**Kick-off memo: layer palletizing robot**

Builders of packaging lines want a palletizing robot arm that takes a whole layer of goods and sets it on a pallet. They buy the whole machine, gripper included, and bolt it to the floor. Plan for 1,000 a year.

What it has to do:
- Carry 180 kg at the tool flange, gripper included. The layer itself weighs up to 80 kg.
- Reach 3,195 mm from its upright axis to the flange's centre.
- Handle layers for 1,200 × 1,000 mm pallets: cartons or open crates, 200 to 300 mm high, always carried level.
- Serve floor pallets on any side, centred 2.2 m from the upright axis. Stacks reach 2.2 m, pallet included, and the last layer needs 100 mm of lift over its place.
- Swing round at 90°/s or faster.
- Hold both arm and layer if power or air fails.

Where it works:
- 0 to 55 °C, with arm and wrist to IP65.
- On a floor area of 2.0 × 1.5 m. The whole machine stays under 2,000 kg, and a fork truck must be able to lift the bare arm.

What it connects to:
- Our present 400 V three-phase cabinet. Its motor cable bears no bend under 150 mm radius, its data cable none under 60 mm.
- Plant air at 6 bar.
- Customers' own tools, which need a 160 mm pilot, an 80 mm recess, a 10 mm dowel and twelve M12 threads on a 125 mm circle.

We are machine builders who cast and machine our own large parts and buy drives as units. Two limits: we cannot grind gear teeth, and our milling machine is too short for the longest link of an arm with this reach.

The designer's answer:

**How high the arm must stand**

The last layer is 300 mm high and must hang with its underside at 2.0 m. The gripper holds that underside about 606 mm below the flange, and the wrist joint lies 250 mm above the flange, so the wrist goes to 2.86 m. With the arm on the floor, its shoulder is at 0.675 m and the wrist is 2.69 m away. The two links are 1,350 and 1,220 mm, or 2.57 m together, so it cannot get there. On a 1 m pedestal the distance falls to 1.96 m, or 2.01 m for a 200 mm layer, which hangs higher. The lowest layer needs 1.71 m, with the shoulder joint at about −22° and the elbow at 97°, both inside their ranges.

Full reach comes with the link arm at its −5° limit and the forearm level: 350 + 1,350 cos 5° + 1,220 + 280 = 3,195 mm.

**Keeping the layer level**

Parallelogram rods could hold the flange level and save a drive. They would add pivots along both links, on sides that already carry motors, counterbalance and harness. A driven wrist joint adds a 20 kg reducer and an 11 kg motor, which costs 31 × 9.81 × 2.57 = 0.78 kN m at the shoulder. I accept that. A sixth joint, to roll the forearm, has nothing to do on level goods. That leaves five: A1 turns the column, A2 is the shoulder, A3 the elbow, A5 levels the wrist and A6 turns the tool.

**Taking weight off the shoulder**

At full reach the payload puts 180 × 9.81 × 2.845 = 5.0 kN m on A2. With the arm's own weight I estimate 13.6 kN m. The A2 reducer is rated for 7.0, so either the drive nearly doubles or something helps it.

A coil spring would have to store about 9 kJ, which takes some 45 kg of wire at 200 J/kg. A hydropneumatic cylinder with two 0.95 l gas accumulators does it with 3 kg vessels. It pulls between the column's rear horn and a pin 200 mm from A2. The ring between the 60 mm bore and the 32 mm rod is 20.2 cm². At the forward limit the rod is 257 mm out, and an estimated 209 bar gives 42 kN on a 184 mm lever, or 7.7 kN m. That leaves 5.9 for the drive.

A fast stroke at 55 °C may reach 295 bar. At 300 bar the barrel's thinnest wall, 8.5 mm at its mouth, sees a hoop stress of 128 MPa in S355 steel. The oil ports there raise it locally, and it rises and falls with every stroke; fatigue is still to be calculated. A disc bursts at 400 bar.

**Drives, joint by joint**

All reducers are bought cycloidal units with their own main bearings. Torques assume 80% efficiency.

- A1: 24 N m × 243.5 gives 4.7 kN m, and the reducer limits it to 4.4, or 11 at peak. Arm and load come to about 3,500 kg m², so peak torque reaches full speed in about 0.6 s. The tilting moment is an estimated 16 kN m against 20 rated.
- A2: 36 × 260 gives 7.5, limited to 7.0, against 5.9 needed, or about 6.4 at 0 °C, where the gas loses 7%.
- A3: the payload takes 180 × 9.81 × 1.5 = 2.6 kN m, and about 4.2 with forearm and wrist. The reducer gives 4.9.
- A5: the payload takes 180 × 9.81 × 0.28 = 0.49 kN m. The drive gives 1.4.
- A6: it only accelerates the load, about 40 kg m², with 980 N m.

The link arm hangs on one side of the column, but the forearm returns to the middle. The load then lies only about 90 mm from the centre of the A2 bearings.

**More than a full turn at the foot**

Nine cables and hoses must pass A1. A loop outside the base would wind round it, so they rise through a hollow reducer in a tube of 85 mm bore. The motor therefore stands 150 mm off the axis and drives through a 20:100 spur pair. We cannot grind those teeth, but the pair sits ahead of the reducer: 0.2 mm of backlash at 125 mm radius, divided by 48.7, is 0.1 mm at full reach.

A fixed stop would end the travel short of one turn. A dog on the column instead pushes a block 63 mm either way along a bar, which allows ±185°.

**Castings, plate and bar**

At 1,000 a year, patterns for sand casting pay. Base, column and link arm are ductile iron. Forearm and swing frame are aluminium A356: an iron forearm would add roughly 100 kg, or 1.8 kN m at A2, where at most 1.1 is spare. As a rule the castings have 2° of draft and 4 mm of stock on machined faces. The link arm, 1.7 m long, needs a longer machine than our mill, so its milling must be bought from a shop that has one, at a price still to be asked.

The pedestal is two folded 8 mm walls on a 960 mm square sole plate, with a frame of box section round it. Its top plate is milled alone and screwed on, so the welded pedestal never needs the mill.

**Gripping cartons and open crates**

Suction fails on open crates, so two jaws clamp the layer. Their rubber faces stand 1,260 mm apart when open and 1,060 when closed. They run on four profile rails, and each has an 80 mm air cylinder that pulls it in with 2,720 N at 6 bar. An 80 kg layer lifted at 1 g needs 1,570 N of grip, a friction coefficient of 0.29 over two faces. Inner cartons or crates hang by friction on their neighbours; whether that holds is to be tested. A rocker and two links keep the jaws centred, as two cylinders on one valve would not. A torn hose would let a cylinder go slack and drop the layer, so a pilot-operated check valve sits in each clamping port. Air to the opening port reaches it through a 4 mm hose and unlocks it; for service it is vented by hand. The frame is welded aluminium box section, and its rail seats are milled after welding.

**Cables and hoses**

The cabinet's cables go down a duct behind the pedestal at their permitted radii. Inside the base the harness lies in a free loop that takes up A1's twist. What serves the arm beyond the column goes on through the link arm to forearm and wrist, and is clamped on both sides of each joint. Air and valve lead go down through A6 and hang in a coil that takes up ±350°.

**Assembly and service**

Base, reducer and column are joined on the bench, because the reducer's screws come up from inside the base. This turntable is then set on two pins and bolted down with eight M24. Link arm, counterbalance, forearm, wrist and gripper follow. Every motor comes off from outside on four screws, A1's once the cable conduit above it is moved aside. The arm must be propped first, as the brake leaves too. Gauge cartridges find each joint's zero again.

**Check against the brief**

- Payload 180 kg: met by estimate for standing loads at every joint but A2, which at 0 °C has under a tenth spare on estimated weights; its moment must be recalculated from weighed parts. Emergency-stop peaks to be tested. The gripper comes to about 95 kg from the sizes of its parts, which leaves 85 for the layer's 80; it is to be weighed.
- Reach 3,195 mm: met.
- Layer size: met, with 30 mm free at each jaw. Hold on the inner cartons or crates: to be tested.
- 2.2 m stack and pallets on any side: met.
- Swing speed: met, 105°/s at 4,260 of the motor's 4,400 rpm.
- Power failure: met by estimate for the arm at rest. The A2 brake holds 60 × 260 = 15.6 kN m against 13.6 with the counterbalance empty. For a moving arm, stopping distance and brake heat remain to be worked out.
- Air failure: the two-coil valve keeps its position, and the check valves in the clamping ports trap the air there, even if a hose tears; holding time to be tested.
- IP65 and 0 to 55 °C: to be tested. The gripper is not sealed to IP65.
- Mass: about 1,800 kg by estimate against 2,000, to be confirmed by weighing. Floor area: met, 1,800 × 1,320 mm. The floor anchors are left out of the model; their pull must be determined.
- Fork truck: two slots of 144 × 72 mm take the tines; the folded arm's balance on them is to be tested.
- Cabinet cables, air and tool interface: met. Whether the cabinet can feed the peaks, 60 A at A2, is to be checked.
- 1,000 a year: suits these processes; not costed.

Stopping a runaway arm at the ends of A1, A2 and A3: missed. A1 at full speed brings ½ × 3,500 × 1.83² = 5.9 kJ, or 196 kN over all 30 mm of its stop ring, and needs a damper too. The buffers at A2 and A3 catch only a slow overrun and are changed after a crash. A fast arm could run past them and hit someone, so before release dampers must replace them that stop it fully loaded from top speed; their stroke, for which the counterbalance leaves little room at either end of A2, and the strength of the lugs they meet, have to be worked out. The model still has the buffers and lacks these dampers.

Weak spots still open: at A2's rear limit the lower accumulator arm clears the column by an estimated 9 mm, before casting tolerance and overrun are taken off. The nine-cable clamp above the A1 tube is no stock part and must be made to drawing.

design.py (build123d, millimetres) builds the pieces and their assembly, and ends with product, the parts list, where each made piece names the folder of its shop programs. Its other words: bodies: what moves as one, the first standing still; joins: how the copies of a body hold; joints: a tree, each at 0 in the pose drawn; stops: copies that meet at the end of a range; loops: pins that close a linkage; couples: gears, screws, belts and cables; followers: pushed along until they touch; cables: drawn only; order: each copy with the way it comes from, and how far; show: about six seconds of the product at work; stands: false if it is held, hung or bolted down; mounted: what a wall, door or bench holds; pushed: stays until it is moved on; yearly: how many are made in a year; spec: the ratings, loads, sizes and flows of such a product; drives: what moves each axis; tools: tool points with their payload; unit: two parts of one bought reducer or screw; tolerances: datums, sizes and fits that matter, by piece. Part 1 of 6:

FILE: design.py
"""Five-axis palletizing robot, 180 kg at 3195 mm, on a pedestal, with a clamp gripper for whole layers.

Each link is drawn in its own frame: x along the link, y to the robot's left, z up.
"""

import math
from bisect import bisect
from collections import namedtuple
from functools import cache
from itertools import accumulate

from build123d import *


# ---------------------------------------------------------------- axes
PEDESTAL_H = 1000
A2_OUT, A2_UP, LINK_L, FOREARM_L, A6_OUT, FLANGE_DOWN = 350, 675, 1350, 1220, 280, 250
A1, A2, A3, A6 = 10, -103, 92, -12
A5 = -A2 - A3  # keeps the flange level
RANGES = {"A1": (-185, 185), "A2": (-140, -5), "A3": (0, 155), "A5": (-135, 75), "A6": (-350, 350)}
SPEEDS = {"A1": 105, "A2": 107, "A3": 114, "A5": 173, "A6": 242}
MASTERING = {"A1": 40, "A2": -120, "A3": 110, "A5": 0, "A6": 0}  # at these readings each axis's feeler drops into its notch
FEELERS, FEELER_D, FEELER_WAY = {"A1": 31, "A2": 55, "A3": 80, "A5": 33, "A6": 30}, 5, 6  # from each zeroing cartridge's seat

FOOT = Pos(0, 0, PEDESTAL_H) * Rot(0, 0, 180)
COLUMN = FOOT * Rot(0, 0, A1)
LINK = COLUMN * Pos(A2_OUT, 0, A2_UP) * Rot(0, A2, 0)
FOREARM = LINK * Pos(LINK_L, 0, 0) * Rot(0, A3, 0)
WRIST = FOREARM * Pos(FOREARM_L, 0, 0) * Rot(0, A5, 0)
TOOL = WRIST * Pos(A6_OUT, 0, -FLANGE_DOWN) * Rot(0, 0, A6)

# ---------------------------------------------------------------- shop sizes
STOCK = 4  # on the machined faces of castings
DRAFT = 2
CENTRE_HOLE = 6  # deep, 60 degrees
EDGE_BREAK, EDGE_R = 0.3, 0.2  # the chamfer or radius on cut edges that a hand meets; pieces too large to tumble are dressed on the bench, which has no step of its own
PLAY = 0.05  # of pilots and running fits, off the shaft's diameter
PITCH = {3: 0.5, 4: 0.7, 5: 0.8, 6: 1, 8: 1.25, 10: 1.5, 12: 1.75, 16: 2, 20: 2.5, 24: 3}
CLEAR = {3: 3.4, 4: 4.5, 5: 5.5, 6: 6.6, 8: 9, 10: 11, 12: 13.5, 16: 17.5, 20: 22, 24: 26}
HEAD = {3: 5.5, 4: 7, 5: 8.5, 6: 10, 8: 13, 10: 16, 12: 18, 16: 24}  # ISO 4762
KEY = {3: 2.5, 4: 3, 5: 4, 6: 5, 8: 6, 10: 8, 12: 10, 16: 14}
SINK = {6: 11, 8: 15, 10: 18, 12: 20, 16: 26, 24: 50}  # counterbores and spot faces
CENTRE = ((0, 0),)

Bolts = namedtuple("Bolts", "circle count m start")
Motor = namedtuple("Motor", "flange plate body long spigot bolts shaft key stator gap stack plugs kw torque brake rpm kg")
A1_MOTOR = Motor(180, 16, 166, 235, 80, Bolts(200, 4, 12, 45), 24, 8, 148, 100, 84, 1, 4.8, 24, 36, 4400, 22)
ARM_MOTOR = Motor(190, 16, 170, 290, 130, Bolts(215, 4, 12, 45), 28, 8, 156, 104, 126, 0, 5.8, 36, 60, 4800, 32)
WRIST_MOTOR = Motor(126, 12, 122, 235, 80, Bolts(145, 4, 8, 45), 19, 6, 112, 72, 92, 0, 2.3, 12, 18, 4400, 11)
SHAFT_L, SHAFT_SHOULDER, SPIGOT_L, SOCKET_THREAD = 50, 3, 8, 23

# bearing: bore, outside and width of the two main bearings; teeth: module, input gear and crank gears; moment: the rated tilting moment, N m
Reducer = namedtuple("Reducer", "d long hub body flange case_bolts hub_bolts bore bearing teeth pins rated peak moment kg")
A1_GEAR = Reducer(480, 131, 340, 400, (43, 123), Bolts(440, 20, 16, 9), Bolts(290, 18, 16, 10), 100, (316, 380, 20), (2, 62, 51), 58, 4400, 11000, 20000, 105)
A2_GEAR = Reducer(400, 150, 310, 345, (50, 100), Bolts(372, 24, 12, 7.5), Bolts(270, 24, 16, 7.5), 0, (294, 332, 22), (1.5, 18, 90), 52, 7000, 17500, 15000, 92)
A3_GEAR = Reducer(320, 130, 230, 265, (45, 75), Bolts(292, 24, 12, 7.5), Bolts(190, 18, 16, 10), 0, (214, 252, 18), (1.25, 16, 80), 50, 4900, 12000, 8000, 48)
A5_GEAR = Reducer(245, 95, 180, 200, (30, 55), Bolts(222, 16, 10, 11.25), Bolts(156, 12, 10, 0), 0, (172, 190, 11), (1.25, 16, 60), 40, 1600, 4000, 2000, 20)
A6_GEAR = Reducer(260, 85, 200, 222, (20, 70), Bolts(242, 16, 8, 11.25), Bolts(180, 12, 8, 15), 70, (192, 210, 8), (2, 44, 25), 46, 980, 2450, 1500, 20)
DOWEL_D, DOWEL_L, DOWEL_SEAT = 8, 16, 10  # dowels clock each case and each hub, and place the two bolted parts that A1 and A6 are zeroed by
DRAW_SCREWS, INPUT_GAP = {A2_GEAR: 150, A3_GEAR: 120, A5_GEAR: 90}, 3  # length of the screw that holds each input gear on its motor's shaft; the gear's room to the hub
PILOT, PILOT_PLAY = 8, 0.12  # how deep a reducer's hub sits in its link, and the play of its pilots
NOTCH_W, NOTCH_TOP = 34, 88  # screw pockets round the A1 case

Stage = namedtuple("Stage", "module pinion wheel tube seal seal_w sleeve bolts")  # spur stage ahead of a hollow reducer
A1_STAGE = Stage(2.5, 20, 100, 95, 120, 12, 116, Bolts(136, 6, 6, 0))
A6_STAGE = Stage(2, 20, 80, 65, 85, 10, 80, Bolts(102, 6, 6, 0))
WHEEL_W, PINION_W, PINION_L, BACKLASH, TUBE_WALL = 22, 24, SHAFT_L + 0.5, 0.2, 5

# ---------------------------------------------------------------- where each joint's faces lie, in its links' frames
A1_HUB_Z, A1_MOTOR_Z, A1_MOTOR_ANGLE = 212, 410, 146
A2_HUB_Y, A2_MOTOR_Y = -22, 30
A3_HUB_Y, A3_MOTOR_Y = -165, 95
A5_HUB_Y, A5_MOTOR_Y = 28, 68
A6_HUB_Z, A6_MOTOR_Z = -228, -55
A1_CASE_Z = A1_HUB_Z + A1_GEAR.flange[1]
A2_CASE_Y = A2_HUB_Y - A2_GEAR.flange[1]
A3_CASE_Y = A3_HUB_Y + A3_GEAR.flange[1]
A5_CASE_Y = A5_HUB_Y - A5_GEAR.flange[1]
A6_CASE_Z = A6_HUB_Z + A6_GEAR.flange[1]

# ---------------------------------------------------------------- base
FOOTPRINT, FOOT_T, FOOT_RELIEF, RIM_D = 830, 30, 10, 780
FOOT_HOLE, PIN_AT, PIN_D, PIN_L = (378, 290), 334, 20, 50
FOOT_OUTLINE = [(205, 415), (315, 415), (415, 315), (415, 215), (300, 180), (180, 300)]
BELL = [(26, 235, 400, 338, 150, 372), (186, 108, 304, 200, 118, 236), (204, 80, 205, 186, 96, 214)]  # z; x, y of the flank's end and of the corner; nose
BELL_ROOM = [(20, 228, 384, 326, 144, 358), (172, 104, 292, 192, 116, 226)]
NECK_D, DECK_Z, DECK_HOLE = 410, 172, A1_STAGE.tube - 2 * TUBE_WALL
FORK_SLOT = (240, 124, 144, 72)  # y, z, width, height
BRACKET_X, BRACKET_W, BRACKET_Z, EAR_X, EAR_Y, EAR_Z = -395, 320, 220, -310, 123, 318
PORT = (230, 160, 122)  # cable port: width, height, z
BOX_SCREWS = [(y, z) for y in (-131, 131) for z in (115, 215)]
STOP_X, STOP_Z, STOP_BAR_D, STOP_BAR_L = -348, 272, 40, 316  # the trailing stop slides on a bar between the ears
STOP_BLOCK, STOP_TAIL, STOP_RING = (85, 60, 80), 34, (39, 72, 30)  # its length behind the bar; the two rings that cushion it
STOP_TONGUE, STOP_BUSH = (22, 20), (STOP_BAR_D, 44, 20)  # the flank of the dog's nose meets its tongue squarely, and it runs on two dry bushes
STOP_COVER_X, STOP_COVER_T, STOP_SCREW_X, STOP_SCREW_Y, STOP_DOWEL_X = -292, 12, -378, 141, -324
DOG_H, DOG_BRIDGE, DOG_NOSE, DOG_TOOTH = 60, (244, 266), (285, 40), (206, 19)  # nose: centre and width; tooth: radius of its tip, half its rough width
DRAIN_R, DRAIN_D, DRAIN_Z, DRAIN_BOSS = 78, 10, 196, (244, 34, 210)  # A1's oil drain; boss: x, width, top
BASE_EARTH, PLATE_EARTH, EARTH_WASHER = (-385, 235), (-412, 185), (8.4, 16, 1.6)
BUFFER_D, BUFFER_H, PLUG_M = 36, 22, 16

# ---------------------------------------------------------------- rotating column; rows: x, z from, z to, y from, y to, fullness left and right
SHOULDER = [(-176, 385, 440, -70, 196, 4, 4), (-130, 372, 502, -82, 216, 4.5, 4), (-58, 362, 620, -88, 226, 4.5, 4), (50, 358, 732, -92, 228, 4.4, 5),
            (150, 362, 822, -92, 228, 4.2, 5), (240, 382, 866, -90, 226, 3.9, 5), (350, 426, 886, -90, 222, 3.6, 5), (440, 482, 866, -90, 217, 3.6, 5),
            (500, 532, 822, -88, 208, 3.6, 5), (535, 578, 776, -80, 186, 3.4, 5), (553, 618, 734, -64, 150, 3.2, 4.5), (561, 655, 696, -36, 84, 3, 4)]
HORN = [(-470, 566, 680, -96, -52, 4, 4), (-420, 508, 688, -97, -50, 4, 4), (-330, 456, 681, -97, -50, 4, 4), (-236, 404, 680, -97, -50, 4, 4),
        (-150, 390, 684, -97, -50, 4, 4), (-40, 400, 702, -97, -50, 4, 4), (50, 410, 730, -97, -50, 4, 4), (130, 430, 770, -97, -50, 4, 4)]
HORN_Y = (-97, -50)
TRAY = [(-424, 506, 552, -72, 62, 4, 4), (-330, 453, 544, -78, 138, 4.5, 4), (-236, 396, 512, -80, 204, 5, 4), (-160, 378, 482, -78, 222, 5, 4), (-90, 374, 462, -70, 214, 5, 4)]
TRAY_ROOM = [(-378, 504, 600, -52, 70, 5, 5), (-320, 470, 600, -53, 118, 5, 5), (-240, 424, 600, -53, 174, 5, 5), (-170, 416, 600, -52, 180, 5, 5)]
SUMPS, SUMP_D, WELL_DRAIN_R = [(-318, -24, 465), (-268, 124, 437)], 20, 229  # flats on which the drills for the tray's two drains and the well's drain start
DRUM_D, DRUM_Z, DOME = 480, 388, [(214, 440), (150, 474)]
GEAR_ROOM_D, GEAR_ROOM_Z, FLOOR_Z, WELL_D, RISER_ROOM = 384, 386, 403, 244, (150, 27)
DOME_ROOM = [(0, FLOOR_Z), (430, FLOOR_Z), (390, 436), (280, 458), (0, 458)]
RECESS = [(510, 675), (463, 788), (350, 836), (240, 796), (178, 690), (158, 580), (215, 519), (350, 514), (463, 562)]
SHOULDER_ROOM = [(-30, FLOOR_Z + 8), (236, FLOOR_Z + 8), (362, 472), (330, 497), (196, 500), (136, 566), (158, 700), (196, 796), (110, 735), (-30, 590)]
RIM_ROOMS = [[(140, 700), (176, 750), (244, 826), (226, 842), (150, 796), (100, 746)], [(300, 446), (350, 452), (436, 506), (424, 520), (350, 497), (300, 497)]]
ROOT_ROOM = [(-92, 450), (170, 450), (112, 530), (76, 620), (72, 704), (30, 670), (-50, 570), (-92, 520)]
RECESS_FLOOR_Y, A2_PAD_D, LUG_Y = 17, 240, (-100, 30)
PIVOT, PIVOT_BOSS_D, PIVOT_BOSS_Y, PIVOT_SEAT, PIVOT_CAP = (-440, 630), 136, (-203, 10), (50, 130), (76, 30, 12)
FRONT_LUG = [(540, 660), (612, 660), (606, 690), (530, 790)]
TOP_LUG = [(312, 870), (312, 934), (366, 934), (460, 845)]
A2_BUFFER_R, A2_BUFFER_Y, A2_RELIEF_D, RELIEF_MOUTH = 230, -78, 512, [(282, 380), (430, 380), (430, 500), (282, 500)]
BOX_PAD, BOX_TILT = (-366, 428), 45  # lower edge and slope of the face that carries the two electrical boxes
CLAMP_HOLES, CLAMP_FOOT_Y, CLAMP_SEAT_Y = [(0, 590), (-334, 635), (24, 500)], -47, -94  # for the conduit's two clamps and the riser clamp
RISER_CLAMP = (92, 424, 442)  # diameter, from and to; grips all nine cables where they leave the A1 tube
DRUM_LUG, DRUM_LUG_Z, A1_GAUGE = [(-100, 200), (-132, 238), (-226, 238), (-226, 200), (-208, 104)], (341, 362), (307, 133)  # carries A1's zeroing cartridge, at this radius and angle
ACCESSORY_HOLES, ACCESSORY_Y = [(8, 570), (38, 570)], 224
COLUMN_EARTHS, COLLAR_D, OIL_LEVEL_Z = [(0, 104), (24, 103)], 116, 372  # beside the A1 motor; round the cable tube

# ---------------------------------------------------------------- link arm
LINK_PARTING = -180
LINK_ROWS = [(-208, -208, 208, -300, -132, 7, 4), (60, -206, 206, -310, -132, 7, 4), (200, -186, 186, -312, -138, 6, 4), (370, -159, 159, -308, -146, 5, 4),
             (570, -142, 142, -302, -150, 4.5, 4), (770, -134, 134, -297, -150, 4.5, 4), (970, -134, 134, -293, -150, 4.5, 4), (1130, -143, 143, -290, -152, 4.5, 4.5),
             (1290, -161, 161, -288, -160, 5, 5), (1513, -163, 163, -288, -161, 5, 5)]
LINK_ROOM = [(-10, -160, 105, -290, -189, 5, 4), (200, -165, 125, -296, -189, 5, 4), (370, -144, 142, -294, -161, 10, 3.2), (570, -128, 128, -289, -164, 10, 3.2),
             (770, -120, 120, -284, -164, 10, 3.2), (970, -120, 120, -280, -164, 10, 3.2), (1110, -125, 125, -277, -167, 8, 3.5), (1190, -122, 122, -275, -186, 4, 3.5), (1275, -84, 84, -268, -204, 3, 3)]
LINK_PLATE_Y, LINK_HOLE = -187, (883, 50)
ARCH = [(-15, 150), (38, 112), (76, 58), (92, 0), (80, -80), (24, -168), (-40, -230)]
HEEL, HEEL_Y, HEEL_SEAT_Y, ROD_Y, ROD_SLOT_W = (40, 196), -304, -280, -228, 56
HEEL_PIN, HEEL_SHANK = (40, 100, 78, 10), 46  # journal, length, flange diameter and thickness; the shank ends in a shoulder
HEEL_SPACER, HEEL_GAP = (40.1, 45.9, 10), 1  # the flange stands clear, so that its screws clamp the bearing's inner ring between shoulder and spacer
HEEL_WEB = [(-18, 148), (-6, 258), (86, 248), (250, 96), (90, 60)]
ROD_SLOT = [(-80, 118), (76, 138), (270, 268), (270, 330), (-80, 330)]
ELBOW_POCKET_D, ELBOW_POCKET_Y = 244, -199
LINK_STOP = (1135, 56, 84, -103)  # x, length, width, y of its top
STOP_SKEW = 3  # its rear face is turned, so that a gauge comes to A3's zeroing cartridge past the A2 lugs
LINK_EYE = (186, 222, 60)
LINK_DOGS, LINK_DOG_BACK = (-157, 107), 20  # angles of the two lugs that meet the A2 buffers, and how far they reach back
LINK_CLAMPS, LINK_CLAMP_Y, LINK_CLAMP_SEAT_Y, TRUNK_Y = [(400, 0), (960, 0)], -276, -291, -242  # hold the harness inside the arm

# ---------------------------------------------------------------- forearm
FOREARM_PARTING, PAD_STOCK = -60, 12  # the casting lies on its motor pad for the first cut
FOREARM_ROWS = [(-202, -146, 166, -85, 88, 4.5, 6), (-10, -178, 168, -85, 90, 4.5, 6), (80, -177, 165, -85, 90, 4.5, 6), (200, -160, 156, -92, 96, 4, 4.5),
                (400, -137, 137, -116, 94, 3.4, 3.2), (650, -120, 120, -134, 66, 3.1, 3), (860, -107, 107, -146, 26, 3, 3), (1040, -109, 109, -146, -16, 3.6, 3.2),
                (1160, -124, 124, -134, -32, 5, 3.5), (1348, -128, 128, -126, -33, 6, 3.5)]
ELBOW_ROOM = [(-182, -126, 146, -55, 62, 4, 6), (-10, -156, 148, -55, 62, 4, 6), (70, -155, 146, -55, 62, 4, 6), (150, -134, 130, -55, 62, 4, 6)]
FOREARM_PLAIN = (240, 1040)  # the tapering stretch between elbow and wrist
FOREARM_WALL, FOREARM_ROOM_X = 13, (172, 1092)
CREASE = [(170, -2, 10, 50, 94, 2, 2), (260, -8, 16, 50, 104, 1.7, 2), (400, -9, 17, 50, 101, 1.7, 2), (540, -7, 15, 50, 87, 1.7, 2), (660, -2, 10, 50, 62, 2, 2)]
FOREARM_PORTS, PORT_D, PORT_FACES, PORT_SLEEVE = (400, 950), 76, (-117, -149), (37, 78, 26)  # harness ports with rubber sleeves
ARM_HOLDER = (1108, -135, -216)  # x, y of its foot and of the harness
LOAD_PADS, LOAD_PAD_Z = (-112, 180), 184
LEAD_PAD, A3_LEADS = (111, 30, 166), (("A3", -6, 17), ("resolver", 7, 17))  # carries the clamp of the A3 motor's leads; x and z of each lead in that clamp
A3_STOP_R, A3_DOGS, A3_DOG_Y, DOG_CAP_Y = 215, (0, 155), -143, -74
CAP_BOSSES = [(1084, -42, -14), (140, 104, 92)]  # x, z and face of the bosses for two capped threads
A5_GAUGE, A5_GAUGE_LUG = (160, 38), (128, 148, 32, -40, 54)  # angle and y of A5's zeroing cartridge; its lug's radii, width and ends

# ---------------------------------------------------------------- swing frame
SWING_PARTING = 32
SWING_ROWS = [(-108, -112, 108, 24, 84, 5, 6), (40, -130, 98, 24, 84, 5, 6), (90, -148, 56, 23, 86, 5, 6), (140, -155, 4, 10, 94, 5, 5), (200, -154, -48, -30, 116, 5, 4), (262, -150, -70, -50, 120, 5, 4)]
SWING_POCKET = [(72, -104), (112, -44), (122, -8), (166, -62), (160, -134), (96, -130)]
SWING_D, SWING_TOP, SWING_ROOF, SWING_ROOM_D, SWING_RECESS_D, SWING_BOSS_D = 264, -62, -80, 210, 186, 176
WRIST_HOLDER, WRIST_TRUNK_Z = (222, -96, -46), -10  # its foot, and the height at which it holds the harness

FLANGE_BOLTS, FLANGE_PILOT, FLANGE_RECESS, FLANGE_DOWEL, FLANGE_T = Bolts(125, 12, 12, 15), (160, 8), (80, 6), 10, 22
FLANGE_D, FLANGE_LIP, FLANGE_DRAIN = 212, 7, (38.5, 15, 8)  # the lip centres it on the hub; A6's oil drain: radius, height, thread
GAUGE_HOLDER, GAUGE_HOLDER_Y, A6_GAUGE_Z = (70, 25, 35), -124.5, 16  # carries A6's zeroing cartridge, this far above the tool face
GAUGE_DOWELS = [(-11, -121), (11, -121)]  # into a hole and a slot of the A6 case
TUBE_SEAT, TUBE_PRESS, TUBE_LEAD, PRESS = 13, 0.001, (4.5, 6), 0.05  # the tubes' interference is a share of their diameter; lead-in for the seals, DIN 3760

# ---------------------------------------------------------------- counterbalance, along its rod from the rear pivot
Joint = namedtuple("Joint", "bore d wide ring ball clip")  # spherical plain bearings with a wide inner ring, ISO 12240-1 series W
Circlip = namedtuple("Circlip", "groove thick wide")  # DIN 472
EYE_BEARING, ROD_BEARING = Joint(50, 75, 50, 28, 66, Circlip(78, 2.5, 6.6)), Joint(40, 62, 40, 22, 53, Circlip(65, 2, 5.5))
SEAT_GRIP, CIRCLIP_PLAY, CIRCLIP_GAP = 0.02, 0.15, 8
EYE_D, EYE_W, EYE_CORE, CAP_FROM, CAP_SPIGOT, BEARING_SHOULDER = 136, 46, 58, 65, 5, 3  # the eye and the barrel's cap are one casting
ROOT_FACE, WELD_BEVEL = 1.5, 30  # cap and barrel meet in a V that is welded through, on the cap's spigot as its backing
BARREL_D, BORE_D, MOUTH_D, MOUTH_Z, ROD_D, ROD_THREAD = 80, 60, 63, 378, 32, (24, 2, 28)
BARREL_FROM, BARREL_TO, MANIFOLD_T, MANIFOLD = 75, 405, 40, (124, 272, 56)  # manifold: hub diameter, length, arm width
MANIFOLD_CORNER = 16  # cut off its arms, to pass the column's dome when A2 runs on to its rear buffer
PISTON_L, PISTON_FROM, GLAND_T, GLAND_SPIGOT, GLAND_BOLTS = 30, 86, 25, 13, Bolts(102, 6, 10, 30)
ROD_EYE_D, ROD_EYE_W, ROD_EYE_NECK, OIL_WAY, VENT_Z, SLIDING = 90, 40, 80, 8, 90, 0.4
ROD_FLATS, PISTON_HOLES = (27, 16, 6), (Bolts(40, 4, 6, 0), 8)  # for the spanners: across, length, and the collar ahead of them; pin holes and their depth
ACCUMULATOR_X, ACCUMULATOR_D, ACCUMULATOR_L, GAUGE_X, BELLOWS_L, BELLOWS_CUFF = 106, 124, 142, 80, 90, 58
U_CUP, GUIDE_RING, BACK_UP_W, PORT_FACE = (5, 7), (1.5, 6.3), 1.4, (42, 1)  # sections of the seals and guide rings; spot faces for the accumulators

# ---------------------------------------------------------------- boxes
JUNCTION_Z, JUNCTION_TOP_X, JUNCTION_SLOPE, JUNCTION_T, BEND_R = (45, 338), -455, 22, 3, 4
PANEL, PANEL_T, PANEL_WINDOW, PANEL_PITCH, PANEL_SPACER = (310, 284), 5, (284, 232), (250, 258), (5.3, 9, 2)
CLINCH = (6.4, 0.9, 8.7, 2)  # self-clinching nut M5: shank and body
MOTOR_SOCKET, SOCKET_WINDOW, SOCKET_PITCH = (-85, 52), (35, 86), (32, 103)  # heavy-duty connector, size 16B
DATA_SOCKET, AIR_INLET, EARTH_STUD, UNION_L = (10, 60), (80, 60), (-20, -85), 20
BOX, BOX_R, BOX_WALL, BOX_AT, BOX_ENTRY = (170, 116, 64), 12, 6, (54, 172), (40, 38)  # entry: diameter, height
LID_PITCH, LID_T, GASKET_T, BOX_FIX, BOARD_PITCH, BOARD, BOARD_Z = (150, 96), 3, 3, ((-45, 0), (45, 0)), (100, 76), (124, 90, 1.6), 16
LID_SPACER, BOX_SEAL, BOX_SEAT = (4.3, 8, 2), (6.7, 8.25, 11, 1), 5  # spacers set the foam's squeeze; bonded seal M6 and its seat
BOX_EARTH, BOX_WASHER, LID_WASHER = (81.5, 46, 14), (5.3, 10, 1.1), (4.3, 8, 0.9)  # the earth screw's seat; toothed washers bond box and lid
BOARD_PLUGS = {"A1": (44, -23), "data": (44, 0), "A2": (44, 23), "A3": (-44, 23), "A5": (-44, 0), "A6": (-44, -23)}
CONDUIT_D, CONDUIT_BEND, CONDUIT_CUFF, TERMINAL_L = 72, 80, (84, 18), 56
LEAD_WAYS = {-1: (-10.5, 46), 0: (0, 50), 1: (10.5, 46)}  # y and z of the three leads in each entry of the resolver box
HOLDER_FOOT, HOLDER_Y, HOLDER_BORE = (250, -68, 420), -240, 37  # carries the harness to the A2 axis
CONDUIT = [(0, 14, 530), (0, 14, 800), (-112, 165, 775), (-514.5, 185, 523), (-514.5, 86, 523)]

# ---------------------------------------------------------------- pedestal and floor frame
TOP_PLATE, TOP_T, TOP_HOLE = (430, 305), 40, 480  # an octagon: half its width, half its long side
RING_T, RING_HOLE, RING_BOLTS, RING_SINK = 25, 660, Bolts(730, 12, 16, 0), 20  # welded on the walls, and takes the top plate's screws
WALL, WALL_T, WALL_R = (410, 230), 8, 16
SOLE, SOLE_T, SOLE_HOLE, ANCHOR = 960, 30, 560, (440, 350)
DUCT, DUCT_H, DUCT_FOOT = (100, 300, 4), 750, 180  # the cables leave by its open foot
FRAME, RAIL, TIE_X = (1800, 1320), (80, 120, 4), -400

# ---------------------------------------------------------------- gripper: x across the jaws, y along them, z from the tool flange
ADAPTER_D, ADAPTER_H, ADAPTER_ROOM, ADAPTER_TOP, ADAPTER_BOLTS, ADAPTER_SEAT = 196, 133, 152, 24, Bolts(175, 8, 10, 22.5), 3
HEAD_PLATE, BEAM, BEAM_L, BEAM_Y, INNER_X = (370, 300, 20), (80, 80, 5), 1490, 370, 145
TIE, TIE_AT, BRACKET = (40, 40, 3), 725, (500, 20, 110)  # bracket: x, thickness, height
BRACKET_TIE, BRACKET_TIE_Y = (40, 80, 3), 76  # one on each side of a cylinder takes its force to the inner beam
HEAD_HOLE, HEAD_BUSH, TOOL_CLAMP_Y = 146, (140, 151.5, 3), 125  # the bush's bore, and its flanges; a clamp under the plate grips the coil's end
COIL_R, COIL_PITCH, COIL_FROM, COIL_DROP, COIL_TURNS = 42, 26, 20, 110, {"air": 3.5, "valve": 4}  # unwound by all of A6's range, the coil is 128 across
GUIDE_L, GUIDE_AT, GUIDE_PITCH, GUIDE_H, GUIDE_RAIL, CARRIAGE, CARRIAGE_PITCH = 240, 625, 80, 45, (28, 26), (120, 60), (60, 40)  # profile rail, size 30
RAIL_PAD, FACING = (GUIDE_L, 50, 25), 3  # what is milled off the rails' pads and the jaw bars after welding
RAM_BORE, RAM_STROKE, RAM_SIDE, RAM_BODY, RAM_PITCH, RAM_COLLAR, RAM_ROD, RAM_OUT = 80, 100, 93, 228, 72, 45, 25, 46  # ISO 15552
CHECK_VALVE_H, PILOT_HOSE = 42, (4, 15, 18)  # pilot hose: its diameter, its height over the ports, and how far from their axes it ends
JAW_X, JAW_BAR, JAW_BOTTOM, JAW_PLATE, LINING_T, RIB = 681, (80, 1030, 22), -570, (335, 270, 5), 6, (30, 40, 3)
JAW_LUG, LUG_PITCH, LUG_POCKET, LUG_HOLE, LUG_WEB = (50, 80, 140), (30, 50), 50, 28, 12.6
ROD_WASHER, ROD_SLEEVE = (21, 37, 3), (20.2, 25, 13)  # the nut draws two washers against a sleeve, and the lug's web floats between them
JAW_PLATES, JAW_RIBS, PLATE_R = (-345, 0, 345), (-430, -260, -85, 85, 260, 430), 5
PADDLE_AT, PADDLE, PADDLE_BOTTOM = (-290, 600), (120, 220, 5), -580  # fixed guides at the ends of the layer
LEVER, ROCKER_R, ROCKER_BEAM = (40, 15), 130, (40, 50)  # a rocker and two links keep the jaws centred
LEVER_PIVOT, LEVER_BUSH, LEVER_WASHER = (16, 16), (16, 18, 15), (13, 24, 2.5)
VALVE_X, VALVE_COVER, VALVE_PORTS, VALVE_TOP, VALVE_END = 345, (300, 130, 2), (-48, -24, 0, 24, 48), 50, 118


# ================================================================ planes and patterns
def up(z, x=0, y=0):
    return Plane((x, y, z), x_dir=(1, 0, 0), z_dir=(0, 0, 1))


def down(z, x=0, y=0):
    return Plane((x, y, z), x_dir=(1, 0, 0), z_dir=(0, 0, -1))


def left(y, x=0, z=0):
    return Plane((x, y, z), x_dir=(1, 0, 0), z_dir=(0, 1, 0))


def right(y, x=0, z=0):
    """Its own x and y are the link's x and z."""
    return Plane((x, y, z), x_dir=(1, 0, 0), z_dir=(0, -1, 0))


def ahead(x, y=0, z=0):
    """Its own x and y are the link's y and z."""
    return Plane((x, y, z), x_dir=(0, 1, 0), z_dir=(1, 0, 0))


def behind(x, y=0, z=0):
    return Plane((x, y, z), x_dir=(0, -1, 0), z_dir=(-1, 0, 0))


def polar(r, angle, about=(0, 0)):
    return about[0] + r * math.cos(math.radians(angle)), about[1] + r * math.sin(math.radians(angle))


def ring(bolts):
    return [polar(bolts.circle / 2, bolts.start + 360 * k / bolts.count) for k in range(bolts.count)]


def grid(w, h):
    return [(-w / 2, -h / 2), (w / 2, -h / 2), (w / 2, h / 2), (-w / 2, h / 2)]


def spread(plane, spots):
    """A place at each spot of a plane."""
    return [plane.location * Pos(u, v) for u, v in spots]


def outline(points, radius=0):
    """A polygon with rounded corners."""
    face = Face(Wire.make_polygon([(u, v, 0) for u, v in points]))
    face = face if face.normal_at().Z > 0 else Face(Wire.make_polygon([(u, v, 0) for u, v in points[::-1]]))
    return face.fillet_2d(radius, face.vertices()) if radius else face


def turned(profile, plane=Plane.XY):
    """A closed profile of (diameter, height), revolved about the plane's normal."""
    face = Face(Wire.make_polygon([(d / 2, 0, z) for d, z in profile]))
    return Solid.revolve(face, 360, Axis.Z).moved(plane.location)


def barrel(d, z0, z1, bore=0, plane=Plane.XY):
    return turned([(bore, z0), (d, z0), (d, z1), (bore, z1)], plane)


# ================================================================ cast shapes; the arm's castings are drawn from the sand along y
# The iron is stress-relieved and the aluminium heat-treated before it is machined; neither has a step of its own
def section(x, z0, z1, y0, y1, n_left, n_right, parting, slope):
    """The outline across a link at x, widest at the parting; n is 2 for an ellipse and 6 for nearly square."""
    z, half, edges = (z0 + z1) / 2, (z1 - z0) / 2, []
    for high, power in ((y1 - parting, n_left), (y0 - parting, n_right)):
        lean = min(slope * abs(high), 0.6 * half)
        turns = [k * math.pi / 400 for k in range(401)]
        rise = [abs(math.sin(t)) ** (2 / power) if 0 < k < 400 else 0 for k, t in enumerate(turns)]
        fine = [Vector(x, parting + high * r, z + (half - lean * r) * math.copysign(abs(math.cos(t)) ** (2 / power), math.cos(t))) for t, r in zip(turns, rise)]
        run = [0, *accumulate((b - a).length for a, b in zip(fine, fine[1:]))]
        spots = [(bisect(run, s := run[-1] * k / 12) - 1, s) for k in range(1, 12)]
        points = [fine[0], *(fine[i] + (fine[i + 1] - fine[i]) * ((s - run[i]) / (run[i + 1] - run[i])) for i, s in spots), fine[-1]]
        ways = [Vector(0, way * high, -lean).normalized() * (run[-1] / 12) for way in (1, -1)]
        edges.append(Edge.make_spline(points, ways, parameters=list(range(13)), scale=False))
    return Wire(edges)


def nose(row, depth, power, parting):
    """Rows that close an end over depth: round from the side; power 2 is a dome and 8 nearly a barrel."""
    x, z0, z1, y0, y1, *fullness = row
    z, rows = (z0 + z1) / 2, []
    for f in (0.12, 0.2, 0.3, 0.4, 0.5, 0.6, 0.7, 0.8, 0.87, 0.93, 0.97, 0.99, 1):
        out = math.sqrt(1 - f * f)
        thick = (1 - out**power) ** (1 / power)
        rows.append((x + depth * (1 - out), z + (z0 - z) * f, z + (z1 - z) * f, parting + (y0 - parting) * thick, parting + (y1 - parting) * thick, *fullness))
    return rows


def even(rows):
    """Rows at even steps, on curves that pass through the given ones and never overshoot them."""
    steps = [math.hypot(b[0] - a[0], max(abs(v - u) for u, v in zip(a[1:5], b[1:5]))) for a, b in zip(rows, rows[1:])]
    rates = [[(v - u) / h for u, v in zip(a, b)] for a, b, h in zip(rows, rows[1:], steps)]
    slopes = [rates[0], *([2 * p * q / (p + q) if p * q > 0 else 0 for p, q in zip(a, b)] for a, b in zip(rates, rates[1:])), rates[-1]]
    out, count = [], min(max(round(sum(steps) / 30), 12), 48)
    for i in range(count):
        s, k = i * sum(steps) / (count - 1), 0
        while k < len(steps) - 1 and s > steps[k]:
            s, k = s - steps[k], k + 1
        t, h = s / steps[k], steps[k]
        out.append([(1 + 2 * t) * (1 - t) ** 2 * a + t * (1 - t) ** 2 * h * p + t * t * (3 - 2 * t) * b + t * t * (t - 1) * h * q
                    for a, b, p, q in zip(rows[k], rows[k + 1], slopes[k], slopes[k + 1])])
    return out


def skin(rows, parting, start=None, end=None, plain=(0, 0)):
    """A smooth solid along x through rows; start and end are (depth, power) of a rounded end. Along its plain stretch of x, every other section is left out."""
    if start:
        rows = nose(rows[0], *start, parting) + rows[1:]
    if end:
        rows = rows[:-1] + nose(rows[-1], -end[0], end[1], parting)[::-1]
    rows = [row for i, row in enumerate(even(rows)) if i % 2 == 0 or not plain[0] < row[0] < plain[1]]
    return Solid.make_loft([section(*row, parting, math.tan(math.radians(DRAFT))) for row in rows])


def tapered(d, height):
    """What the draft leaves of a diameter at this height from the parting."""
    return d - 2 * abs(height) * math.tan(math.radians(DRAFT))


def boss(x, z, d, y0, y1, parting, edge=5):
    """A round boss along y that tapers both ways from the parting."""
    ends = [tapered(d, y - parting) for y in (y0, y1)]
    waist = [(d, parting)] if y0 < parting < y1 else []
    solid = turned([(0, y0), (ends[0], y0), *waist, (ends[1], y1), (0, y1)], left(0, x, z))
    rims = solid.edges().filter_by(GeomType.CIRCLE).sort_by(Axis.Y)
    return solid.fillet(edge, [rims[0], rims[-1]]) if edge else solid


def lug(points, radius, y0, y1, parting):
    """A web along y on an outline of (x, z), with draft both ways from the parting."""
    face = outline(points).moved(right(parting).location)
    halves = [Solid.extrude_taper(side, (0, y - parting, 0), DRAFT) for side, y in ((face, y0), (-face, y1)) if y != parting]
    halves = [half.fillet(radius, [edge for edge in half.edges() if abs(edge.tangent_at(0).Y) > 0.5]) for half in halves] if radius else halves
    return halves[0].fuse(*halves[1:]) if halves[1:] else halves[0]


def flank(x, z, angle, y, parting):
    """The drafted side of a lug at y; at the parting it passes through (x, z) and looks along angle."""
    out = Vector(math.cos(math.radians(angle)), 0, math.sin(math.radians(angle)))
    lean = math.tan(math.radians(DRAFT))
    return Plane(Vector(x, y, z) - out * abs(y - parting) * lean, z_dir=out + Vector(0, math.copysign(lean, y - parting), 0))


def radial(d, angle, z, x=0):
    """A plane that touches an upright drum."""
    return Plane((*polar(d / 2, angle, (x, 0)), z), x_dir=(0, 0, 1), z_dir=(*polar(1, angle), 0))


def prism(face, plane, amount):
    return Solid.extrude(face.moved(plane.location), plane.z_dir * amount)


# ================================================================ machined features; a plane lies on the face, and its normal points at the tool
Cut = namedtuple("Cut", "kind name plane spots d depth over extra")


def faced(name, plane, d, spots=CENTRE, inner=0, over=STOCK + 2):
    """A flat face, round (d) or square (w, h)."""
    return Cut("face", name, plane, spots, d, 0, over, inner)


def bored(name, plane, d, depth, spots=CENTRE, lead=1, over=0, inner=0):
    """A flat-bottomed bore with a lead-in chamfer; inner is the cored hole that it starts from."""
    return Cut("bore", name, plane, spots, d, depth, over, (lead, inner))


def grooved(name, plane, d, wide):
    """A groove in a bore; its lower flank lies on the plane."""
    return Cut("groove", name, plane, CENTRE, d, 0, wide, None)


def chamfered(name, plane, d, lead=1):
    """The lead-in at the far end of a bore."""
    return Cut("lead", name, plane, CENTRE, d, lead, 0, None)


def edged(name, plane, d, half):
    """The chamfer on a round face's edge, for half degrees to either side of +x; beyond that the boss runs into the body."""
    return Cut("edge", name, plane, CENTRE, d, EDGE_BREAK, 0, half)


def drilled(name, plane, spots, d, depth, over=0):
    return Cut("drill", name, plane, spots, d, depth, over, None)


def sunk(name, plane, spots, d, depth, over=0):
    """A counterbore or spot face."""
    return Cut("sink", name, plane, spots, d, depth, over, None)


def reamed(name, plane, spots, d, depth, over=0):
    return Cut("ream", name, plane, spots, d, depth, over, None)


def tapped(name, plane, spots, m, depth, pitch=None, over=0, hole=None):
    """A thread; hole is the depth of its core hole, where that goes on into a room."""
    pitch = pitch or PITCH[m]
    return Cut("tap", name, plane, spots, m, depth, over, (pitch, hole or depth + math.ceil(3 * pitch)))


def core_hole(cut):
    """Diameter and depth of the hole that is drilled ahead of a tap or reamer."""
    if cut.kind == "ream":
        return round(cut.d) - (0.25 if cut.d > 13 else 0.2), cut.depth + 2
    return cut.d - cut.extra[0], cut.extra[1]


def point(d):
    """Length of a 118 degree drill point."""
    return d / 2 / math.tan(math.radians(59))


def cutter(cut):
    """The room that one spot of a feature takes away."""
    d, deep, over = cut.d, -cut.depth, cut.over
    if isinstance(d, tuple):
        return prism(outline(grid(*d)), Plane.XY, over)
    if cut.kind == "bore" and cut.extra[0]:
        lead = cut.extra[0]
        return turned([(0, deep), (d, deep), (d, -lead), (d + 2 * lead, 0), (0, 0)])
    if cut.kind == "lead":
        return turned([(0, deep), (d, deep), (d + 2 * cut.depth, 0), (0, 0)])
    if cut.kind == "edge":
        profile = Face(Wire.make_polygon([(d / 2 + 2 * deep, 0, -deep), (d / 2 - deep, 0, -deep), (d / 2 - deep, 0, 2 * deep)]))
        return Solid.revolve(profile.rotate(Axis.Z, -cut.extra), 2 * cut.extra, Axis.Z)
    if cut.kind in ("face", "bore", "sink", "groove"):
        return barrel(d, deep, over)
    if cut.kind == "drill":
        return turned([(0, deep - point(d)), (d, deep), (d, over), (0, over)])
    core, bottom = core_hole(cut)
    return turned([(0, -bottom - point(core)), (core, -bottom), (core, deep), (d, deep), (d, over), (0, over)])


def machine(cuts):
    """Takes the features off the piece that is being built, one after the other."""
    for cut in cuts:
        room = cutter(cut)
        add([room.moved(place) for place in spread(cut.plane, cut.spots)], mode=Mode.SUBTRACT, clean=False)


def break_edges(edges, rounded):
    if rounded:
        fillet(edges, EDGE_R)
    else:
        chamfer(edges, EDGE_BREAK)


def break_rims(piece, *planes, rounded=False):
    """Breaks the outside edges of the faces that lie in these planes, on the piece that is being built."""
    faces = [face for plane in planes for face in piece.faces().filter_by(plane).filter_by_position(Axis(plane.origin, plane.z_dir), -PLAY, PLAY)]
    break_edges([edge for face in faces for edge in face.outer_wire().edges() if not edge.is_interior], rounded)


def break_mouths(piece, cuts, *names, rounded=False):
    """Breaks the edges in which the named holes and spot faces come out."""
    holes = [(Plane(place), cut) for cut in cuts if cut.name in names for place in spread(cut.plane, cut.spots)]
    in_wall = lambda p, cut: abs(math.hypot(p.X, p.Y) - cut.d / 2) < 0.01 and PLAY - cut.depth < p.Z < cut.over + PLAY
    curves = piece.edges().filter_by(GeomType.LINE, reverse=True)
    mouths = [edge for edge in curves if any(all(in_wall(plane.to_local_coords(edge @ t), cut) for t in (0.3, 0.7)) for plane, cut in holes)]
    break_edges(mouths, rounded)


def break_sheet(piece, thickness):
    """Breaks the edges in which the two skins of a bent sheet end."""
    skins = [face for face in piece.faces() if 2 * face.area > thickness * sum(edge.length for edge in face.edges())]
    edges = [edge for face in skins for edge in face.edges()]
    chamfer([edge for edge in edges if edges.count(edge) == 1], EDGE_BREAK)


def reverse(plane, wall):
    """The other face of a wall."""
    return Plane(plane.offset(-wall).origin, x_dir=plane.x_dir, z_dir=-plane.z_dir)


def dowel_spot(bolts):
    """Midway between two screws."""
    return polar(bolts.circle / 2, 180 + bolts.start - 180 / bolts.count)


def gauge_way(plane, wall):
    """Thread for a zeroing cartridge, and the way for its feeler through the wall."""
    return [tapped("zeroing cartridge", plane, CENTRE, 10, 14), drilled("feeler", plane, CENTRE, FEELER_WAY, wall + 1)]


def notch(plane, over=0):
    """The cone in which a feeler finds its axis's zero."""
    return drilled("zero notch", plane, CENTRE, FEELER_WAY, 0.5, over)


def hub_seat(name, plane, gear, wall, sink, over=0):
    """Pilot, dowel and screw holes for a reducer's hub, whose face lies on the plane; the heads sit wall behind it."""
    bolts = gear.hub_bolts
    return [bored(f"{name} hub pilot", plane.offset(PILOT), gear.hub, PILOT, inner=over),
            reamed(f"{name} hub dowel", plane, [dowel_spot(bolts)], DOWEL_D, DOWEL_SEAT),
            drilled(f"{name} hub screws", plane, ring(bolts), CLEAR[bolts.m], wall + 1),
            sunk(f"{name} hub screw seats", reverse(plane, wall), ring(bolts), SINK[bolts.m], 0, over=sink)]


def case_seat(name, plane, gear, d, thread, inner):
    """Face, pilot, dowel and threads for a reducer's case, whose flange lies on the plane."""
    return [faced(f"{name} case face", plane, d, inner=inner),
            bored(f"{name} case pilot", plane, gear.body, gear.long - gear.flange[1] + 2, inner=inner),
            reamed(f"{name} case dowel", plane, [dowel_spot(gear.case_bolts)], DOWEL_D, DOWEL_SEAT),
            tapped(f"{name} case screws", plane, ring(gear.case_bolts), gear.case_bolts.m, thread)]


def motor_seat(name, plane, motor, wall, thread, in_line=False):
    """A seat that a tool reaches from the reducer's side is bored from there, in one set-up with its pilot."""
    spigot, cored = f"{name} motor spigot", motor.spigot - 2 * STOCK
    seat = ([bored(spigot, reverse(plane, wall), motor.spigot, wall + 2, lead=0, inner=cored), chamfered(spigot, plane, motor.spigot)] if in_line
            else [bored(spigot, plane, motor.spigot, wall + 2, inner=cored)])
    return [*seat, tapped(f"{name} motor screws", plane, ring(motor.bolts), motor.bolts.m, thread)]


# ================================================================ base
def bell_plan(z, flank_x, flank_y, corner_x, corner_y, nose_x):
    half = [(flank_x, -flank_y), (corner_x, -corner_y), (nose_x, 0), (corner_x, corner_y), (flank_x, flank_y)]
    return outline(half + [(-x, -y) for x, y in half], 45).outer_wire().moved(Pos(0, 0, z))


def drafted(face, z0, z1):
    """An upright block that narrows from z0 to z1."""
    start = face.moved(Pos(0, 0, z0))
    return Solid.extrude_taper(start if z1 > z0 else -start, (0, 0, z1 - z0), DRAFT)


def base_outside():
    with BuildPart() as base:
        add(Solid.make_loft([bell_plan(*row) for row in BELL], ruled=True))
        add(turned([(0, FOOT_RELIEF), (RIM_D, FOOT_RELIEF), (RIM_D - 2, FOOT_T - 2), (0, FOOT_T - 2)]))
        add(drafted(outline(grid(2 * BELL[0][1] + 20, FOOTPRINT - 6), 20), FOOT_RELIEF, FOOT_T - 2))
        for sx, sy in grid(2, 2):
            foot = outline([(sx * x, sy * y) for x, y in FOOT_OUTLINE], 25)
            add([drafted(foot, FOOT_RELIEF, FOOT_T + 2), drafted(foot, FOOT_RELIEF, -STOCK)])
        add(turned([(0, BELL[1][0]), (NECK_D + 2, BELL[1][0]), (NECK_D, A1_HUB_Z + PILOT + STOCK), (0, A1_HUB_Z + PILOT + STOCK)]))
        # rear bracket for the junction box, with two ears that carry the trailing stop
        add(prism(outline([(BRACKET_X, -BRACKET_W / 2), (-215, -BRACKET_W / 2), (-215, BRACKET_W / 2), (BRACKET_X, BRACKET_W / 2)], 8), up(FOOT_RELIEF), BRACKET_Z - FOOT_RELIEF))
        for side in (-1, 1):
            ear = [(BRACKET_X + 1, EAR_Y), (EAR_X, EAR_Y), (EAR_X, BRACKET_W / 2 - 1), (BRACKET_X + 1, BRACKET_W / 2 - 1)]
            add(prism(outline([(x, side * y) for x, y in ear], 6), up(BRACKET_Z), EAR_Z + STOCK - BRACKET_Z))
        x, wide, top = DRAIN_BOSS
        add(drafted(outline([(NECK_D / 2 - 10, -wide / 2), (x, -wide / 2), (x, wide / 2), (NECK_D / 2 - 10, wide / 2)], 6), DECK_Z, top))
    return base.part


def base_rooms():
    y, z, w, h = FORK_SLOT
    slots = [prism(outline(grid(w, h), 22), ahead(-FOOTPRINT / 2 + 70, side * y, z), FOOTPRINT - 140) for side in (-1, 1)]
    port = prism(outline(grid(*PORT[:2]), 25), behind(-228, 0, PORT[2]), 215)
    bell = Solid.make_loft([bell_plan(*row) for row in BELL_ROOM], ruled=True)
    mouth = prism(Face(bell_plan(0, *BELL_ROOM[0][1:])), up(BELL_ROOM[0][0]), -60)
    return [bell, mouth, *slots, port, barrel(DECK_HOLE, DECK_Z - 5, A1_HUB_Z + 40)]


FOOT_BOLTS = [(sx * x, sy * y) for sx, sy in grid(2, 2) for x, y in (FOOT_HOLE, FOOT_HOLE[::-1])]
FOOT_PINS = [(PIN_AT, PIN_AT), (-PIN_AT, -PIN_AT)]
BASE_DECK = A1_HUB_Z - DECK_Z - 2
STOP_BAR_SCREWS, STOP_COVER_SCREWS, STOP_DOWELS = ([(x, side * STOP_SCREW_Y) for side in (-1, 1)] for x in (STOP_X, STOP_SCREW_X, STOP_DOWEL_X))
A1_DRAIN = ahead(DRAIN_BOSS[0] - 1, 0, DRAIN_Z)
# small holes that screw it to the machine's table
BASE_TOOLING = [drilled("drain holes", up(FOOT_T - 2), grid(320, 812), 6.6, FOOT_T, over=3)]
BASE_CUTS = [
    faced("feet", down(0), (250, 250), grid(596, 596)),
    reamed("locating pins", down(0), [(x, -y) for x, y in FOOT_PINS], PIN_D, FOOT_T + 4),
    sunk("anchor bolts", down(0), FOOT_BOLTS, CLEAR[24], FOOT_T + 3),
    faced("neck", up(A1_HUB_Z + PILOT), NECK_D + 6, inner=DECK_HOLE),
    *hub_seat("A1", up(A1_HUB_Z), A1_GEAR, BASE_DECK, 4, DECK_HOLE),
    bored("cable tube seat", up(A1_HUB_Z), A1_STAGE.tube, BASE_DECK - 6, inner=DECK_HOLE),
    sunk("anchor bolt seats", up(FOOT_T), FOOT_BOLTS, SINK[24], 0, over=4),
    faced("ears", up(EAR_Z), (EAR_X - BRACKET_X, BRACKET_W / 2 - EAR_Y + 1), [((EAR_X + BRACKET_X) / 2, side * STOP_SCREW_Y) for side in (-1, 1)]),
    tapped("stop cover screws", up(EAR_Z), STOP_COVER_SCREWS, 10, 22),
    reamed("stop cover dowels", up(EAR_Z), STOP_DOWELS, DOWEL_D, DOWEL_SEAT),
    drilled("stop bar screws", up(EAR_Z), STOP_BAR_SCREWS, CLEAR[10], EAR_Z - STOP_Z - 10),
    drilled("oil drain", up(A1_HUB_Z), [(DRAIN_R, 0)], DRAIN_D, A1_HUB_Z - DRAIN_Z),
    sunk("earth face", up(FOOT_T), [BASE_EARTH], 20, 0, over=4),
]
BASE_JIG = [tapped("box screws", behind(BRACKET_X), BOX_SCREWS, 8, 18), tapped("earth screw", up(FOOT_T), [BASE_EARTH], 8, 18), tapped("drain plug", A1_DRAIN, CENTRE, PLUG_M, 14, 1.5, hole=DRAIN_BOSS[0] - DRAIN_R, over=1),
            *(drilled("stop bar", plane(side * BRACKET_W / 2, STOP_X, STOP_Z), CENTRE, STOP_BAR_D + 0.25, BRACKET_W / 2 - EAR_Y + 1) for plane, side in ((right, -1), (left, 1)))]


def make_base():
    with BuildPart() as base:
        add(base_outside())
        add(base_rooms(), mode=Mode.SUBTRACT)
        machine(BASE_TOOLING + BASE_CUTS + BASE_JIG)
        break_rims(base, down(0), up(A1_HUB_Z + PILOT), up(EAR_Z))
        break_mouths(base, BASE_TOOLING + BASE_CUTS + BASE_JIG, "drain holes", "anchor bolt seats", "earth face", "stop bar")
    return base.part


# ================================================================ rotating column
def centres(stage):
    return stage.module * (stage.pinion + stage.wheel) / 2


A1_MOTOR_AT = polar(centres(A1_STAGE), A1_MOTOR_ANGLE)
A1_MOTOR_FACE = up(A1_MOTOR_Z, *A1_MOTOR_AT).rotated((0, 0, A1_MOTOR_ANGLE))
BOX_FACE = Plane((BOX_PAD[0], 0, BOX_PAD[1]), x_dir=(0, 1, 0), z_dir=(-math.sin(math.radians(BOX_TILT)), 0, -math.cos(math.radians(BOX_TILT))))

def column_outside():
    with BuildPart() as column:
        with BuildSketch(Plane.XZ):
            with BuildLine():
                Polyline((DRUM_D / 2, DRUM_Z), (DRUM_D / 2, A1_CASE_Z - STOCK), (0, A1_CASE_Z - STOCK), (0, DOME[1][1]), DOME[1])
                ThreePointArc(DOME[1], DOME[0], (DRUM_D / 2, DRUM_Z))
            make_face()
        revolve(axis=Axis.Z)
        add(skin(SHOULDER, 0))
        add(skin(TRAY, 0))
        add(skin(HORN, -74))
        add(boss(A2_OUT, A2_UP, A2_RELIEF_D + 8, -150, A2_HUB_Y - STOCK, -150, 0), mode=Mode.SUBTRACT)  # room for the A2 reducer and the link arm's lugs
        add(lug(RELIEF_MOUTH, 0, -150, A2_HUB_Y - STOCK, -150), mode=Mode.SUBTRACT)
        add(turned([(0, 350), (180, 350), (WELL_D + 26, 398), (WELL_D + 26, 462), (0, 462)], up(0, *A1_MOTOR_AT)))  # bulge round the A1 motor
        add(boss(*PIVOT, PIVOT_BOSS_D, PIVOT_BOSS_Y[0] - STOCK, PIVOT_BOSS_Y[1] + STOCK, 0))
        add(boss(A2_OUT, A2_UP, A2_GEAR.hub + 50, A2_HUB_Y - PILOT - STOCK, 0, 0, 0))
        add(prism(outline([polar(s, 180 - BOX_TILT, BOX_PAD) for s in (30, 200)] + [(-470, 590), (-420, 530), (-352, 482)], 5), right(60), 140)
            - boss(*PIVOT, PIVOT_BOSS_D + 2, PIVOT_BOSS_Y[1] + STOCK, 70, PIVOT_BOSS_Y[1], 0))
        add([lug(points, 8, *LUG_Y, 0) - boss(A2_OUT, A2_UP, A2_GEAR.d + 16, -120, -24, -120, 0) for points in (FRONT_LUG, TOP_LUG)])
        add(prism(outline(DRUM_LUG, 10), up(DRUM_LUG_Z[0]), DRUM_LUG_Z[1] - DRUM_LUG_Z[0]))
    return column.part


def column_recess():
    """The egg-shaped recess in which the A2 motor stands."""
    wires = [Wire([Edge.make_spline([(A2_OUT + (x - A2_OUT) * f, y, A2_UP + (z - A2_UP) * f) for x, z in RECESS], periodic=True)])
             for y, f in ((RECESS_FLOOR_Y, 0.98), (260, 1.04))]
    return Solid.make_loft(wires, ruled=True) - boss(A2_OUT, A2_UP, A2_PAD_D, 0, A2_MOTOR_Y + STOCK, 0, 0)


def column_rooms():
    pad = barrel(WELL_D - 14, FLOOR_Z - 1, A1_MOTOR_Z + STOCK, plane=up(0, *A1_MOTOR_AT)) + barrel(COLLAR_D, FLOOR_Z - 1, A1_MOTOR_Z + STOCK)
    well = barrel(WELL_D, FLOOR_Z, 760, plane=up(0, *A1_MOTOR_AT)).fuse(
        barrel(RISER_ROOM[0], FLOOR_Z, 860, plane=up(0, 0, RISER_ROOM[1])),
        prism(outline(SHOULDER_ROOM, 18), right(168), 176),
        turned(DOME_ROOM),
        *(prism(outline(points, 6), right(110), 112) for points in RIM_ROOMS),
        prism(outline(ROOT_ROOM, 18), right(0), 72),
        prism(outline(grid(90, 46), 20), ahead(110, 105, 585), 90))  # way for the A2 motor's leads
    gear_room = barrel(GEAR_ROOM_D, A1_CASE_Z - 40, GEAR_ROOM_Z)
    tray = skin(TRAY_ROOM, 20).fuse(*(barrel(SUMP_D, z, z + SUMP_D, plane=up(0, x, y)) for x, y, z in SUMPS))
    return [well - pad, tray, gear_room, barrel(A1_STAGE.tube + 1, GEAR_ROOM_Z - 5, A1_MOTOR_Z + 10),
            barrel(A1_MOTOR.spigot - 2 * STOCK, GEAR_ROOM_Z - 5, A1_MOTOR_Z + 10, plane=up(0, *A1_MOTOR_AT)),
            barrel(ARM_MOTOR.spigot - 2 * STOCK, -60, 60, plane=left(0, A2_OUT, A2_UP)), column_recess(),
            barrel(PIVOT_SEAT[0] - 2 * STOCK, -230, 40, plane=left(0, *PIVOT))]


def column_pads():
    """Seats for the cable clamps, on the horn's inner face."""
    return [boss(x, z, 34, -76, CLAMP_FOOT_Y, -76, 0) for x, z in CLAMP_HOLES]


A2_WALL, HOLDER_FACE, ACCESSORY_FACES = 35, right(HOLDER_FOOT[1], HOLDER_FOOT[0], HOLDER_FOOT[2]), [(x, -z) for x, z in ACCESSORY_HOLES]
WELL_DRAIN = radial(2 * WELL_DRAIN_R, -90, FLOOR_Z + 5)
COLUMN_CUTS = [
    *case_seat("A1", down(A1_CASE_Z), A1_GEAR, DRUM_D + 10, 30, GEAR_ROOM_D),
    bored("A1 seal seat", down(GEAR_ROOM_Z), A1_STAGE.seal, A1_STAGE.seal_w, inner=A1_STAGE.tube + 1),
    faced("A1 motor face", A1_MOTOR_FACE, WELL_D - 8, inner=A1_MOTOR.spigot - 2 * STOCK),
    *motor_seat("A1", A1_MOTOR_FACE, A1_MOTOR, A1_MOTOR_Z - GEAR_ROOM_Z, 17, in_line=True),
    tapped("earth screws", A1_MOTOR_FACE, COLUMN_EARTHS, 8, 13),
    sunk("accessory screw seats", left(ACCESSORY_Y), ACCESSORY_FACES, SINK[8], 0, over=6),
    tapped("accessory screws", left(ACCESSORY_Y), ACCESSORY_FACES, 8, 15),
    faced("A2 face", right(A2_HUB_Y - PILOT, A2_OUT, A2_UP), A2_GEAR.hub + 54, inner=ARM_MOTOR.spigot - 2 * STOCK),
    faced("A2 motor face", left(A2_MOTOR_Y, A2_OUT, A2_UP), A2_PAD_D + 4, inner=ARM_MOTOR.spigot - 2 * STOCK),
    *hub_seat("A2", right(A2_HUB_Y, A2_OUT, A2_UP), A2_GEAR, A2_WALL, A2_MOTOR_Y - A2_HUB_Y - A2_WALL, ARM_MOTOR.spigot - 2 * STOCK),
    *motor_seat("A2", left(A2_MOTOR_Y, A2_OUT, A2_UP), ARM_MOTOR, A2_MOTOR_Y - A2_HUB_Y, 24, in_line=True),
    faced("pivot face", right(PIVOT_BOSS_Y[0], *PIVOT), PIVOT_BOSS_D),
    faced("pivot plate face", left(PIVOT_BOSS_Y[1], *PIVOT), PIVOT_BOSS_D - 2, over=60),
    bored("pivot pin seat", right(PIVOT_BOSS_Y[0], *PIVOT), *PIVOT_SEAT),
    sunk("harness holder face", HOLDER_FACE, CENTRE, 32, 0, over=32),
    tapped("harness holder", HOLDER_FACE, CENTRE, 12, 21),
    sunk("clamp screw seats", right(CLAMP_SEAT_Y), CLAMP_HOLES, SINK[8], 0, over=5),
    sunk("well drain face", WELL_DRAIN, CENTRE, SINK[8], 0, over=10),
    bored("pivot cap recess", left(PIVOT_BOSS_Y[1], *PIVOT), *PIVOT_CAP[:2], inner=PIVOT_SEAT[0] - 2 * STOCK),
]
A2_BUFFERS = [flank(A2_OUT + A2_BUFFER_R, FRONT_LUG[0][1], -90, A2_BUFFER_Y, 0), flank(TOP_LUG[0][0], A2_UP + A2_BUFFER_R, 180, A2_BUFFER_Y, 0)]
BOXES = [BOX_FACE.shift_origin(BOX_FACE.origin + Vector(-1, 0, 1).normalized() * s) for s in BOX_AT]
COLUMN_PLUGS = [radial(DRUM_D, angle, OIL_LEVEL_Z) for angle in (-54, 54)]  # A1 is filled at one until the other runs, and the spur teeth then dip 7 deep
A1_GAUGE_SEAT, A2_GAUGE_SEAT = up(DRUM_LUG_Z[1], *polar(*A1_GAUGE)), flank(A2_OUT, TOP_LUG[1][1], 90, LUG_Y[0] + 14, 0)
SIDE_HOLES, UPRIGHT_HOLES = [(372, 904), (-250, 640), (-130, 645)], [(590, -12), *((x, y) for x, y, z in SUMPS)]
# small holes that screw it to the machine's table
COLUMN_TOOLING = [drilled("tooling holes", right(HORN_Y[0]), SIDE_HOLES[1:], 9, 52, over=2), drilled("tooling hole", left(LUG_Y[1]), [(SIDE_HOLES[0][0], -SIDE_HOLES[0][1])], 9, 70, over=1),
                  drilled("tooling hole", right(LUG_Y[0]), SIDE_HOLES[:1], 9, 66, over=1), drilled("drains", up(510), UPRIGHT_HOLES[1:], 9, 100), drilled("tooling hole", down(655), [(x, -y) for x, y in UPRIGHT_HOLES[:1]], 9, 75)]
COLUMN_JIG = [*(tapped("buffer", plane, CENTRE, 10, 18) for plane in A2_BUFFERS), *(tapped("box screws", plane, BOX_FIX, 6, 14) for plane in BOXES),
              *(tapped("oil plug", plane, CENTRE, PLUG_M, 14, 1.5, hole=52) for plane in COLUMN_PLUGS), drilled("well drain", WELL_DRAIN, CENTRE, 9, 23),
              tapped("zeroing cartridge", A1_GAUGE_SEAT, CENTRE, 10, 14, hole=DRUM_LUG_Z[1] - DRUM_LUG_Z[0] + 1), *gauge_way(A2_GAUGE_SEAT, FEELERS["A2"]),
              drilled("cable clamps", right(CLAMP_SEAT_Y), CLAMP_HOLES, CLEAR[8], 49)]


def make_column():
    with BuildPart() as column:
        add(column_outside())
        for room in column_rooms():
            add(room, mode=Mode.SUBTRACT)
        add(column_pads())
        machine(COLUMN_TOOLING + COLUMN_CUTS + COLUMN_JIG)
        break_rims(column, down(A1_CASE_Z), right(A2_HUB_Y - PILOT), left(A2_MOTOR_Y), right(PIVOT_BOSS_Y[0]))
        break_mouths(column, COLUMN_TOOLING + COLUMN_CUTS, "tooling hole", "tooling holes", "drains", "accessory screw seats", "pivot plate face", "clamp screw seats", "well drain face")
    return column.part
